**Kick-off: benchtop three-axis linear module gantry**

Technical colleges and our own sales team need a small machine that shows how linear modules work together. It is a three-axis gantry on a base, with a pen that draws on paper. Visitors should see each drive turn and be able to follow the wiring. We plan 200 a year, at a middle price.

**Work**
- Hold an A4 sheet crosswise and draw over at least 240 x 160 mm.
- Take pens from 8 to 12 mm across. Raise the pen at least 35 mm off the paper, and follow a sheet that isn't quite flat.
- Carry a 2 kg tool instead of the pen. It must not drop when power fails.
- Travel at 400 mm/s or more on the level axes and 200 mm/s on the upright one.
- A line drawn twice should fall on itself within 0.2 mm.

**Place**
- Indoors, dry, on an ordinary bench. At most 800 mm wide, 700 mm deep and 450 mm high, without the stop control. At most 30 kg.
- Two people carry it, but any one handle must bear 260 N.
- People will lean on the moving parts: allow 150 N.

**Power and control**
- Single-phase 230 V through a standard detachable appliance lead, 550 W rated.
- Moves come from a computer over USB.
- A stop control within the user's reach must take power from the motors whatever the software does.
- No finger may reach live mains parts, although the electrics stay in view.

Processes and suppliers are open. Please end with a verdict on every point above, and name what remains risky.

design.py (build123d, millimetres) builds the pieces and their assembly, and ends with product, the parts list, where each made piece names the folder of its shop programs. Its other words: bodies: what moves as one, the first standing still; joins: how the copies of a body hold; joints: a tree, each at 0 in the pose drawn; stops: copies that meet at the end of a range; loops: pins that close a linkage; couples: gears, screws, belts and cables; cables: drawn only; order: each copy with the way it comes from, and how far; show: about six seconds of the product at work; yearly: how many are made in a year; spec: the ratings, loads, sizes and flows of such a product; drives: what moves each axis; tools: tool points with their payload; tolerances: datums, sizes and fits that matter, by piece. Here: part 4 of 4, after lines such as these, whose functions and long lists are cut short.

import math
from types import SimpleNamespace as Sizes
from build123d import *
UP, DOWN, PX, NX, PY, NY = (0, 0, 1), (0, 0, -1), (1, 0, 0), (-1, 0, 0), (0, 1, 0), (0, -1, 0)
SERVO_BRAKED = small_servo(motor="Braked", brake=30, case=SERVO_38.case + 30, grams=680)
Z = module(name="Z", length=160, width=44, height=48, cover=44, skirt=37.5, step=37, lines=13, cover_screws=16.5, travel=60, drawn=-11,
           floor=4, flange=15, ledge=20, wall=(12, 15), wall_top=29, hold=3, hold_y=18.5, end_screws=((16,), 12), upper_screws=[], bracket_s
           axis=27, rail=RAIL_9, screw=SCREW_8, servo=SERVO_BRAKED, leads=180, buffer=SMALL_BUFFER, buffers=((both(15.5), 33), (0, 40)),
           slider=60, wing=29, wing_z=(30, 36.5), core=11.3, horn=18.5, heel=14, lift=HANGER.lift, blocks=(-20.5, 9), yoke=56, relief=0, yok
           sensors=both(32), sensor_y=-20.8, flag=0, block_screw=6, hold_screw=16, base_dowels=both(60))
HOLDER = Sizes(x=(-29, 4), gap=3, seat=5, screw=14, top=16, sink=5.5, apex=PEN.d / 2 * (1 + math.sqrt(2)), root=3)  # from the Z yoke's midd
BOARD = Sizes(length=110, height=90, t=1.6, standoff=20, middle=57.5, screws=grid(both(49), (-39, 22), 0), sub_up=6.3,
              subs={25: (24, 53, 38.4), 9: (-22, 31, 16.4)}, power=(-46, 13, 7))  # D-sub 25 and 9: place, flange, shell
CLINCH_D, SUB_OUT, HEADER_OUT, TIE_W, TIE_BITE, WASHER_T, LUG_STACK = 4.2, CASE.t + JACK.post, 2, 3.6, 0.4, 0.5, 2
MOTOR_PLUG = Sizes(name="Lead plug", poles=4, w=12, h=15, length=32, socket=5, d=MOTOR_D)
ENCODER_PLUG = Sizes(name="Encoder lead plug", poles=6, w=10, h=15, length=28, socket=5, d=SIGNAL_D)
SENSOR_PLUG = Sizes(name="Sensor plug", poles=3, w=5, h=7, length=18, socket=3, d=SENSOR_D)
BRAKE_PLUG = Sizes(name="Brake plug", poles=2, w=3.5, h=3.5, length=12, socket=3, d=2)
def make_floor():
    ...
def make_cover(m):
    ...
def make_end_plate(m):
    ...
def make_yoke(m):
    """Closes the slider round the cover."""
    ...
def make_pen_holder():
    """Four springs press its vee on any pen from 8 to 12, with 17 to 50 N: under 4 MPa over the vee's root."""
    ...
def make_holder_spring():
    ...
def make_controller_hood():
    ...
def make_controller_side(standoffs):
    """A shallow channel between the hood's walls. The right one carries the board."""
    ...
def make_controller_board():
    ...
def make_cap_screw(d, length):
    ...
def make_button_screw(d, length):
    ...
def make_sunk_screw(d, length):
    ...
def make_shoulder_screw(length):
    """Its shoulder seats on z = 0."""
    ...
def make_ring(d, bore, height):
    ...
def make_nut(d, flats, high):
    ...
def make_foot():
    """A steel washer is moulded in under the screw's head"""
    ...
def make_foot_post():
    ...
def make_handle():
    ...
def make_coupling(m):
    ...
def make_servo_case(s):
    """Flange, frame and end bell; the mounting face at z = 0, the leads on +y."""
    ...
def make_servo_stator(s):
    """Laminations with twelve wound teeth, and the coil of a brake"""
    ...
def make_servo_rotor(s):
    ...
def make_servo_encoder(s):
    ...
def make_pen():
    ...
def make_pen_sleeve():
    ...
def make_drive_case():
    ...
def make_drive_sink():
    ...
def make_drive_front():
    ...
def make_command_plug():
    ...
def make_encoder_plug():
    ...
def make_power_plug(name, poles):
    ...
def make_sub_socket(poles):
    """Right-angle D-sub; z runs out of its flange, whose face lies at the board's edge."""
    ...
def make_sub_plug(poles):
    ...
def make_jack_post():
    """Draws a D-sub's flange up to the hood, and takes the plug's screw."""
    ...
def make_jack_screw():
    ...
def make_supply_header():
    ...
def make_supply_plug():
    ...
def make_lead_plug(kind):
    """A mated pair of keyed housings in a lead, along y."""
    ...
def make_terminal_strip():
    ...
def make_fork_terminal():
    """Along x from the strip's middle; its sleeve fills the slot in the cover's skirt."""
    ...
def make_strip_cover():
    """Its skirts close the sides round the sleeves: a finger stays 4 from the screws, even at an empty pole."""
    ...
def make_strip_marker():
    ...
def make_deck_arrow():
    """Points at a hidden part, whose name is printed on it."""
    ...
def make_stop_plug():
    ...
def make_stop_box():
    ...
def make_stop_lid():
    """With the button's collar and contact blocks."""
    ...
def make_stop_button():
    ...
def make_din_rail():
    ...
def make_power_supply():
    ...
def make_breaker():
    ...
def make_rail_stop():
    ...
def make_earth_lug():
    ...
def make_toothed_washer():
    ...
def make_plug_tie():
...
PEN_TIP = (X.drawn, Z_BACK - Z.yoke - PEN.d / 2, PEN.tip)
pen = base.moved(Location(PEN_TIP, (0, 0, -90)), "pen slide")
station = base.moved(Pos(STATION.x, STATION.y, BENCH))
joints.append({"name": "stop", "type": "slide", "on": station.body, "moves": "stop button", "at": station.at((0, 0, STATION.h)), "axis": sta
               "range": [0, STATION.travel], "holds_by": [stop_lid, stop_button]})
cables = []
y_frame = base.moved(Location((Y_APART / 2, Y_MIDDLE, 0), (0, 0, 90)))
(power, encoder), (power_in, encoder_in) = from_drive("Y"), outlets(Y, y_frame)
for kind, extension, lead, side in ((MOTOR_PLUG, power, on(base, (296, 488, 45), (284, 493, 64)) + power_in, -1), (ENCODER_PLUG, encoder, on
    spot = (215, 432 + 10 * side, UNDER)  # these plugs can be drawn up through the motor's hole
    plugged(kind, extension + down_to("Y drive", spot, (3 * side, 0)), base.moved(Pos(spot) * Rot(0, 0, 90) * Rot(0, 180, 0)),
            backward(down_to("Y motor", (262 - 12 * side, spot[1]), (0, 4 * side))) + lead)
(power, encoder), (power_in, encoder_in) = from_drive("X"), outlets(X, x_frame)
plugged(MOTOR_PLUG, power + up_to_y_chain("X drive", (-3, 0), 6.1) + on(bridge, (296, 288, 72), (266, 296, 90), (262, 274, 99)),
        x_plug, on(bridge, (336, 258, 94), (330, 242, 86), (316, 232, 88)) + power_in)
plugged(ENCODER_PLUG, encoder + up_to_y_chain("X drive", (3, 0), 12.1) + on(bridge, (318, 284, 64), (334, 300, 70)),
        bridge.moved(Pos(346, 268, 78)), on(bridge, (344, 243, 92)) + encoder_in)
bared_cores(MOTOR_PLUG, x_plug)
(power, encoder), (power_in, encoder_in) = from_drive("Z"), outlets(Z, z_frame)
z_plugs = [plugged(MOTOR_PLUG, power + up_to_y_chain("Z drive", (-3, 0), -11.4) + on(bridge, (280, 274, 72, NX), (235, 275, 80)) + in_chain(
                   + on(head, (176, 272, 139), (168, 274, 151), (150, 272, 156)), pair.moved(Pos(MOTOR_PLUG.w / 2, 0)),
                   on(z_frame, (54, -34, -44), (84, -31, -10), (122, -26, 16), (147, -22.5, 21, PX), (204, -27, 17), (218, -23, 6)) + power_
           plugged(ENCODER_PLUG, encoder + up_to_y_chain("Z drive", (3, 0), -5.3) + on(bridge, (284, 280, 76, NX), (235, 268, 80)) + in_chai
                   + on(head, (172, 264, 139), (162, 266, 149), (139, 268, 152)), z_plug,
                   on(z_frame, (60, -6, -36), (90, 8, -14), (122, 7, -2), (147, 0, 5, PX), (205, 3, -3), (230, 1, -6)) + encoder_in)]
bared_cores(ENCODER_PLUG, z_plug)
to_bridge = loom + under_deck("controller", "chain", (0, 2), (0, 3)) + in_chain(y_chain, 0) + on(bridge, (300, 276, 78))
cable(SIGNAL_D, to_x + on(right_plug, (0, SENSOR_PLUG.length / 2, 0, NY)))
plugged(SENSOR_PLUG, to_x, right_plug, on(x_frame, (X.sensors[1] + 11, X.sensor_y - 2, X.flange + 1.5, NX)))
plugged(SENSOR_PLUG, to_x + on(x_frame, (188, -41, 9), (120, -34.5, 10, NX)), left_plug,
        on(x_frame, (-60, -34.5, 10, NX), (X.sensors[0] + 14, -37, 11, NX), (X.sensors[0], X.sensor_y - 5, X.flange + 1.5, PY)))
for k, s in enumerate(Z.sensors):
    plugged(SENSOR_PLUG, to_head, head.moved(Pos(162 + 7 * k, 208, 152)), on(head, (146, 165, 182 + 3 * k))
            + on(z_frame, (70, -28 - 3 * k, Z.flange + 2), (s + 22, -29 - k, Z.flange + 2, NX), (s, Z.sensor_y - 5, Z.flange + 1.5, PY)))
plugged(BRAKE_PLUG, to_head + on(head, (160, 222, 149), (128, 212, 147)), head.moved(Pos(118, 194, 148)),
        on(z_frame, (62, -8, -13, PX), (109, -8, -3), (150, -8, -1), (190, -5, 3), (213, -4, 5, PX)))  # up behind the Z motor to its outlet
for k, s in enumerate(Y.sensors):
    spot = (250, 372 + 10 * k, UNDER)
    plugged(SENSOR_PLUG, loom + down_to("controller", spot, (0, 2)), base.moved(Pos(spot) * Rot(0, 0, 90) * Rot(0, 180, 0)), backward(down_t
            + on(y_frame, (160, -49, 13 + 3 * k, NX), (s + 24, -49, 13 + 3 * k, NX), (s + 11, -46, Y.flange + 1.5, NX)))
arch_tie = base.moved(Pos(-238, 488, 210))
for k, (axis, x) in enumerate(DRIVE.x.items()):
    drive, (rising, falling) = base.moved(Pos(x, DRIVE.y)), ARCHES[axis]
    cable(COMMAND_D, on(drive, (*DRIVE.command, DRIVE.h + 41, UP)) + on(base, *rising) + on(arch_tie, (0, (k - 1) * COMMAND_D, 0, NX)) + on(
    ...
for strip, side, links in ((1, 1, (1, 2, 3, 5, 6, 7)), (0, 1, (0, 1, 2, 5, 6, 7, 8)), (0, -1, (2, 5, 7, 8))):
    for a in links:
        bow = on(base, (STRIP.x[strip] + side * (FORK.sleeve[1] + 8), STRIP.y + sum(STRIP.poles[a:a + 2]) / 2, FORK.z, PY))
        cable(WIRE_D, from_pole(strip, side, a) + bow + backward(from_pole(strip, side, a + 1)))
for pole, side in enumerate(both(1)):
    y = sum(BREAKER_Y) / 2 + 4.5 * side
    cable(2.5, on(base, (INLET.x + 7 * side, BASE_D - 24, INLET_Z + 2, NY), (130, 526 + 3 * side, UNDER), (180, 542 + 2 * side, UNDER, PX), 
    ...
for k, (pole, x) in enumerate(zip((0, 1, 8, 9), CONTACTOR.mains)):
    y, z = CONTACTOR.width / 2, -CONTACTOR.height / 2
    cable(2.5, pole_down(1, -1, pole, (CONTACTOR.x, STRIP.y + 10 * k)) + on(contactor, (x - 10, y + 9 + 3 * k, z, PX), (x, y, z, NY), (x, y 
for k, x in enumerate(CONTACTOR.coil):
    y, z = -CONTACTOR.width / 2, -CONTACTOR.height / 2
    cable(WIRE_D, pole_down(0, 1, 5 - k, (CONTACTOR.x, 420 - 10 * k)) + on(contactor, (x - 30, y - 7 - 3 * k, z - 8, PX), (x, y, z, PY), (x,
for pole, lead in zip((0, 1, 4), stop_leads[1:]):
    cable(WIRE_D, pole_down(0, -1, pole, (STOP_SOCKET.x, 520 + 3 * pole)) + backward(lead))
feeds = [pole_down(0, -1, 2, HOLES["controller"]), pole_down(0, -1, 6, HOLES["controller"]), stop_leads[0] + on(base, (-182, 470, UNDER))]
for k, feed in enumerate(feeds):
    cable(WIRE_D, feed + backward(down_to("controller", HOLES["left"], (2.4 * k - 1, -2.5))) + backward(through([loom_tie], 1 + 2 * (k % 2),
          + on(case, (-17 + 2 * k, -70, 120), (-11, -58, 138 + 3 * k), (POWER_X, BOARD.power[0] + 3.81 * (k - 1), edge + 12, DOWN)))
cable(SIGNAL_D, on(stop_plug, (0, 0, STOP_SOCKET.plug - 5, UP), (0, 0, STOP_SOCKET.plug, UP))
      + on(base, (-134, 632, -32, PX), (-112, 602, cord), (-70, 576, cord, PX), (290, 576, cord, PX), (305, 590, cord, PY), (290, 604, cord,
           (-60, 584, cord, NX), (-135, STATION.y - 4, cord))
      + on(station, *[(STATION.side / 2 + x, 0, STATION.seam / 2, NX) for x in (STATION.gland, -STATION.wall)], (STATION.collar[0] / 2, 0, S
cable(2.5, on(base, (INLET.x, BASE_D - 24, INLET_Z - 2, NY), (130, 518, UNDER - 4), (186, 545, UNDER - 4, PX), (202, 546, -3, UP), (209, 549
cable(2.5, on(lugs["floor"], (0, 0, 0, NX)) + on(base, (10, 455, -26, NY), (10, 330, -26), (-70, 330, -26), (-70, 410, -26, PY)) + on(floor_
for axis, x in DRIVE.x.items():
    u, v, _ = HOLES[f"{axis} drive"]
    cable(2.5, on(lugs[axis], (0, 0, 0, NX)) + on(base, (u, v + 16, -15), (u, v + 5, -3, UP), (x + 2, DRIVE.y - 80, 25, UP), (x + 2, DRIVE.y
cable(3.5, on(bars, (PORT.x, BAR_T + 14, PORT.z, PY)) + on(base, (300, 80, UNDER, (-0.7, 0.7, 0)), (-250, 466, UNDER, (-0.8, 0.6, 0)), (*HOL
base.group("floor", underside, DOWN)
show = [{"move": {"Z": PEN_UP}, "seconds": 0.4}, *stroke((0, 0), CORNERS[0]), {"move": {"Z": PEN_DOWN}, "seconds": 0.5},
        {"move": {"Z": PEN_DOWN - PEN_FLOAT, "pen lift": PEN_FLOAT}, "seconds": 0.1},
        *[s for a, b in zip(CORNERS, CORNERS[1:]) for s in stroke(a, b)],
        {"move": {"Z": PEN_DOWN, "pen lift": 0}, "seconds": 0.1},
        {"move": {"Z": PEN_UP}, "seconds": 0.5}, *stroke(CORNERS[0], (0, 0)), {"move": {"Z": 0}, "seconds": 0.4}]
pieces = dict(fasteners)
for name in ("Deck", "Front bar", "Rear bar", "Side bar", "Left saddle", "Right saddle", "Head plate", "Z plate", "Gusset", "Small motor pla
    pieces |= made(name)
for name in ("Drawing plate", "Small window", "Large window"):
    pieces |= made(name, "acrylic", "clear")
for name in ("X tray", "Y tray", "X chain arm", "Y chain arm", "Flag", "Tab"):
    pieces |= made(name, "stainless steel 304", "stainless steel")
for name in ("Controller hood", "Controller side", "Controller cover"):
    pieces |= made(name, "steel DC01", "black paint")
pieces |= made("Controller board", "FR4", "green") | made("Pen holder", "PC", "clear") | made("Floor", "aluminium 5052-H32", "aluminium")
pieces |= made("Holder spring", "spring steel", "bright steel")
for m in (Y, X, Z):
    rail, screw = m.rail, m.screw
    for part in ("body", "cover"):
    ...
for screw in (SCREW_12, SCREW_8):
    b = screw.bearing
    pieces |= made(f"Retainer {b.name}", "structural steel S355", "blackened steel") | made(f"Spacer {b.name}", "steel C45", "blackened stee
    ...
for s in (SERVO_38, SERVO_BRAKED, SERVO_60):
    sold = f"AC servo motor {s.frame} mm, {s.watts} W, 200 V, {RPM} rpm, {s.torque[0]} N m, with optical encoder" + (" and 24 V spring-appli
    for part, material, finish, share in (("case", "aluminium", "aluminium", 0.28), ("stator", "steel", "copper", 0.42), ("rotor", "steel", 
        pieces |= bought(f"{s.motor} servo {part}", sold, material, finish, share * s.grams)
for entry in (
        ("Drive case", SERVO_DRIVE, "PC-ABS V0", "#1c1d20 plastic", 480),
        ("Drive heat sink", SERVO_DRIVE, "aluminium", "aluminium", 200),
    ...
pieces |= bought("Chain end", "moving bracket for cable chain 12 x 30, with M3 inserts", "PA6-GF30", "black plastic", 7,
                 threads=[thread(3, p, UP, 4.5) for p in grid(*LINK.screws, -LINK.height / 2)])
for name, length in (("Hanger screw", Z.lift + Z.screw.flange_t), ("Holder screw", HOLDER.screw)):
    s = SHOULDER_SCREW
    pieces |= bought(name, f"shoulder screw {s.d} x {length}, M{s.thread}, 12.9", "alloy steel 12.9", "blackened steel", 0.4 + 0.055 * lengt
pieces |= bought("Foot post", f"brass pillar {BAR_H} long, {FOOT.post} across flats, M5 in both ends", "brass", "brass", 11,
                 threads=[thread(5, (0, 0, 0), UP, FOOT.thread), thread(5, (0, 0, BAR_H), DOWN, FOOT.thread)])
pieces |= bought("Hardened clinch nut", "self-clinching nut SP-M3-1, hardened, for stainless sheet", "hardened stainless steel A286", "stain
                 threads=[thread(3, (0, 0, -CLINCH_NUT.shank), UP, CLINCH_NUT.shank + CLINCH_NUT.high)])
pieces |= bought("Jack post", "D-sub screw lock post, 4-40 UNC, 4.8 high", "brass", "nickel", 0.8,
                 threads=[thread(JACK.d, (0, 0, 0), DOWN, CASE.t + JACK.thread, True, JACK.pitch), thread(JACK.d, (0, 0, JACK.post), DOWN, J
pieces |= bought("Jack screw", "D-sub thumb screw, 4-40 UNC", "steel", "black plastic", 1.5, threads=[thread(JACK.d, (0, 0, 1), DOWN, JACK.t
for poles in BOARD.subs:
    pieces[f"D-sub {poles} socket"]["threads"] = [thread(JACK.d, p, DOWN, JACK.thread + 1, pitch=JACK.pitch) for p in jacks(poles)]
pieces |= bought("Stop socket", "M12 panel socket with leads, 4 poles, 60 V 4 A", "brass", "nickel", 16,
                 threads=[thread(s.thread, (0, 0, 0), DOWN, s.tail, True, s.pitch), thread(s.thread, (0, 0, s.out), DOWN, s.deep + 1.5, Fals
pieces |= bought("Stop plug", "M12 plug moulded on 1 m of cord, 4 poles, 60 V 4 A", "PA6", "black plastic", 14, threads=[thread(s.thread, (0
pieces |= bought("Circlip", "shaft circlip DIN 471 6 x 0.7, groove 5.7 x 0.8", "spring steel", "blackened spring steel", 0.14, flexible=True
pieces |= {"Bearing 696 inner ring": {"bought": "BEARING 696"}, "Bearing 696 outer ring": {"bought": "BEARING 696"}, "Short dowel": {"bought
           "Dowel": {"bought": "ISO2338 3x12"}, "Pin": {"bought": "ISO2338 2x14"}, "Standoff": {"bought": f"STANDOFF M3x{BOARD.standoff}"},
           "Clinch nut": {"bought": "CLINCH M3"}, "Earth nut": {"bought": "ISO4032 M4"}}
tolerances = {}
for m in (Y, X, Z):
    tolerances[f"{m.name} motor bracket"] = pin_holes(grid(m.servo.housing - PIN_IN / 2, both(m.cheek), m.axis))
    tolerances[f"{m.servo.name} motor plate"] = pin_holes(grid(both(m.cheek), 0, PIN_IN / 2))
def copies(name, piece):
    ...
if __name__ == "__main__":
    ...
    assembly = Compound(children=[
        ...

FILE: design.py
        *copies("Z end plate", make_end_plate(Z)),  # Z end plate
        *copies("Z coupling", make_coupling(Z)),  # Z coupling
        *copies("Braked servo case", make_servo_case(SERVO_BRAKED)),  # Braked servo case
        *copies("Braked servo stator", make_servo_stator(SERVO_BRAKED)),  # Braked servo stator
        *copies("Braked servo encoder", make_servo_encoder(SERVO_BRAKED)),  # Braked servo encoder
        *copies("Braked servo rotor", make_servo_rotor(SERVO_BRAKED)),  # Braked servo rotor
        *copies("White tie mount", make_tie_mount()),  # White tie mount
        *copies("Z cover", make_cover(Z)),  # Z cover
        *copies("Z yoke", make_yoke(Z)),  # Z yoke

        *copies("Motor tie", make_motor_tie()),  # Motor tie
        *copies("Controller side", make_controller_side(standoffs=True)),  # Controller side
        *copies("Standoff", make_ring(CLINCH_D, 3, BOARD.standoff)),  # Standoff
        *copies("Controller board", make_controller_board()),  # Controller board
        *copies("D-sub 25 socket", make_sub_socket(25)),  # D-sub 25 socket
        *copies("D-sub 9 socket", make_sub_socket(9)),  # D-sub 9 socket
        *copies("Supply header", make_supply_header()),  # Supply header
        *copies("Controller hood", make_controller_hood()),  # Controller hood
        *copies("Controller cover", make_controller_side(standoffs=False)),  # Controller cover
        *copies("Jack post", make_jack_post()),  # Jack post
        *copies("D-sub 25 plug", make_sub_plug(25)),  # D-sub 25 plug
        *copies("D-sub 9 plug", make_sub_plug(9)),  # D-sub 9 plug
        *copies("Jack screw", make_jack_screw()),  # Jack screw
        *copies("Supply plug", make_supply_plug()),  # Supply plug
        *copies("Drive case", make_drive_case()),  # Drive case
        *copies("Drive heat sink", make_drive_sink()),  # Drive heat sink
        *copies("Drive front", make_drive_front()),  # Drive front
        *copies("Command plug", make_command_plug()),  # Command plug
        *copies("Encoder plug", make_encoder_plug()),  # Encoder plug
        *copies("Power plug", make_power_plug("supply", 5)),  # Power plug
        *copies("Motor plug", make_power_plug("motor", 6)),  # Motor plug
        *copies("Terminal strip", make_terminal_strip()),  # Terminal strip
        *copies("Fork terminal", make_fork_terminal()),  # Fork terminal
        *copies("Strip cover", make_strip_cover()),  # Strip cover
        *copies("Strip marker", make_strip_marker()),  # Strip marker
        *copies("Mounting rail", make_din_rail()),  # Mounting rail
        *copies("Rail stop", make_rail_stop()),  # Rail stop
        *copies("Power supply", make_power_supply()),  # Power supply
        *copies("Breaker", make_breaker()),  # Breaker
        *copies("Deck arrow", make_deck_arrow()),  # Deck arrow
        *copies("Toothed washer", make_toothed_washer()),  # Toothed washer
        *copies("Earth lug", make_earth_lug()),  # Earth lug
        *copies("Floor", make_floor()),  # Floor
        *copies("Earth nut", make_nut(4, 7, 3.2)),  # Earth nut
        *copies("Foot post", make_foot_post()),  # Foot post
        *copies("Foot", make_foot()),  # Foot
        *copies("Handle", make_handle()),  # Handle
        *copies("Pen", make_pen()),  # Pen
        *copies("Pen sleeve", make_pen_sleeve()),  # Pen sleeve
        *copies("Pen holder", make_pen_holder()),  # Pen holder
        *copies("Holder spring", make_holder_spring()),  # Holder spring
        *copies("Holder screw", make_shoulder_screw(HOLDER.screw)),  # Holder screw
        *copies("Stop plug", make_stop_plug()),  # Stop plug
        *copies("Stop box", make_stop_box()),  # Stop box
        *copies("Stop lid", make_stop_lid()),  # Stop lid
        *copies("Stop button", make_stop_button()),  # Stop button
        *copies("Lead plug", make_lead_plug(MOTOR_PLUG)),  # Lead plug
        *copies("Encoder lead plug", make_lead_plug(ENCODER_PLUG)),  # Encoder lead plug
        *copies("Sensor plug", make_lead_plug(SENSOR_PLUG)),  # Sensor plug
        *copies("Brake plug", make_lead_plug(BRAKE_PLUG)),  # Brake plug
        *copies("Plug tie", make_plug_tie()),  # Plug tie
        *copies("Bundle tie", make_bundle_tie()),  # Bundle tie
        *copies("Arch tie", make_arch_tie()),  # Arch tie
        *copies("Button screw M2.5x6", make_button_screw(2.5, 6)),  # Button screw M2.5x6
        *copies("Button screw M2.5x8", make_button_screw(2.5, 8)),  # Button screw M2.5x8
        *copies("Button screw M3x5", make_button_screw(3, 5)),  # Button screw M3x5
        *copies("Button screw M3x6", make_button_screw(3, 6)),  # Button screw M3x6
        *copies("Button screw M3x8", make_button_screw(3, 8)),  # Button screw M3x8
        *copies("Button screw M3x10", make_button_screw(3, 10)),  # Button screw M3x10
        *copies("Button screw M3x20", make_button_screw(3, 20)),  # Button screw M3x20
        *copies("Button screw M4x6", make_button_screw(4, 6)),  # Button screw M4x6
        *copies("Button screw M4x8", make_button_screw(4, 8)),  # Button screw M4x8
        *copies("Cap screw M2.5x6", make_cap_screw(2.5, 6)),  # Cap screw M2.5x6
        *copies("Cap screw M2.5x10", make_cap_screw(2.5, 10)),  # Cap screw M2.5x10
        *copies("Cap screw M2.5x20", make_cap_screw(2.5, 20)),  # Cap screw M2.5x20
        *copies("Cap screw M3x8", make_cap_screw(3, 8)),  # Cap screw M3x8
        *copies("Cap screw M3x10", make_cap_screw(3, 10)),  # Cap screw M3x10
        *copies("Cap screw M3x12", make_cap_screw(3, 12)),  # Cap screw M3x12
        *copies("Cap screw M3x16", make_cap_screw(3, 16)),  # Cap screw M3x16
        *copies("Cap screw M3x35", make_cap_screw(3, 35)),  # Cap screw M3x35
        *copies("Cap screw M4x8", make_cap_screw(4, 8)),  # Cap screw M4x8
        *copies("Cap screw M4x10", make_cap_screw(4, 10)),  # Cap screw M4x10
        *copies("Cap screw M4x12", make_cap_screw(4, 12)),  # Cap screw M4x12
        *copies("Cap screw M4x14", make_cap_screw(4, 14)),  # Cap screw M4x14
        *copies("Cap screw M4x16", make_cap_screw(4, 16)),  # Cap screw M4x16
        *copies("Cap screw M4x40", make_cap_screw(4, 40)),  # Cap screw M4x40
        *copies("Cap screw M5x12", make_cap_screw(5, 12)),  # Cap screw M5x12
        *copies("Cap screw M5x16", make_cap_screw(5, 16)),  # Cap screw M5x16
        *copies("Sunk screw M3x8", make_sunk_screw(3, 8)),  # Sunk screw M3x8
    ])

product = {
    "name": "Three-axis linear module gantry",
    "yearly": 200,
    "pieces": pieces,
    "tolerances": tolerances,
    "bodies": bodies,
    "joins": joins,
    "joints": joints,  # from buffer to buffer; the sensors trip 5 to 7 mm sooner. A fitted pen lands 12 mm before the end of Z, which the pen lift takes up
    "stops": stops,
    "loops": loops,
    "couples": couples,
    # The Z drive's torque limit is set to 30% of rated, 108 N: 12 N m of roll on the X guide, which bears 51. X and Y accelerate at 3 m/s2 at most: 30 N on feet that grip with 190.
    "drives": drives,
    "tools": [{"on": "Z yoke-1", "at": base.at(PEN_TIP), "payload_kg": 2}],
    # 230 V AC, 6 A: inlet > breaker > right strip > the supply, and > both poles of the contactor > right strip > three drives (Y 2.4 A, X and Z 1.3 A each).
    # Earth: inlet > its own screw in the deck; from further screws a wire to the floor and to each drive's heat sink; from there a core to each motor (Z: 0.05 ohm).
    # 24 V DC, 3.8 A: supply > left strip > controller (0.3 A), which passes it on to the six sensors. 5 V, 0.5 A: converter on the board.
    # Stop button, two opening contacts, by its cord and the socket in the rear bar: one feeds the contactor's coil (0.08 A), the other the controller's 24 V run rail (0.32 A)
    # for the drives' enable inputs and the brake. Pressed or unplugged, it takes mains and enable from the drives and lets the brake close, whatever the processor does.
    # Y, X, Z motor (1.5, 1.1, 1.1 A; 6.5, 4.7, 4.7 A for an instant): right, middle, left drive, by a 4 x 0.75 mm2 cable; each encoder by a screened cable to the same drive.
    # X cables run through the Y chain, Z cables through both; all are PUR chain cable for a moving radius of 4 diameters. No fan.
    # Z brake, in the motor (0.3 A): run rail > a transistor that the Z drive's brake output turns on > D-sub 9 > loom. Sensors: loom > opto inputs on the D-sub 9.
    # Pulse, direction, enable, alarm and brake output: D-sub 25. There is no guard: the axes can pinch a hand.
    "cables": cables,
    "order": order,
    "show": show,
    "spec": {"grams": 25000, "volts": 230, "watts": 550,
             "loads": [{"on": "Handle-1", "newtons": 260, "way": UP}, {"on": "X tray-1", "newtons": 150}, {"on": "X chain arm-1", "newtons": 150},
                       {"on": "X cover-1", "newtons": 150}, {"on": "Z yoke-1", "newtons": 150, "way": NX}]},  # carried by one handle; leant on
}
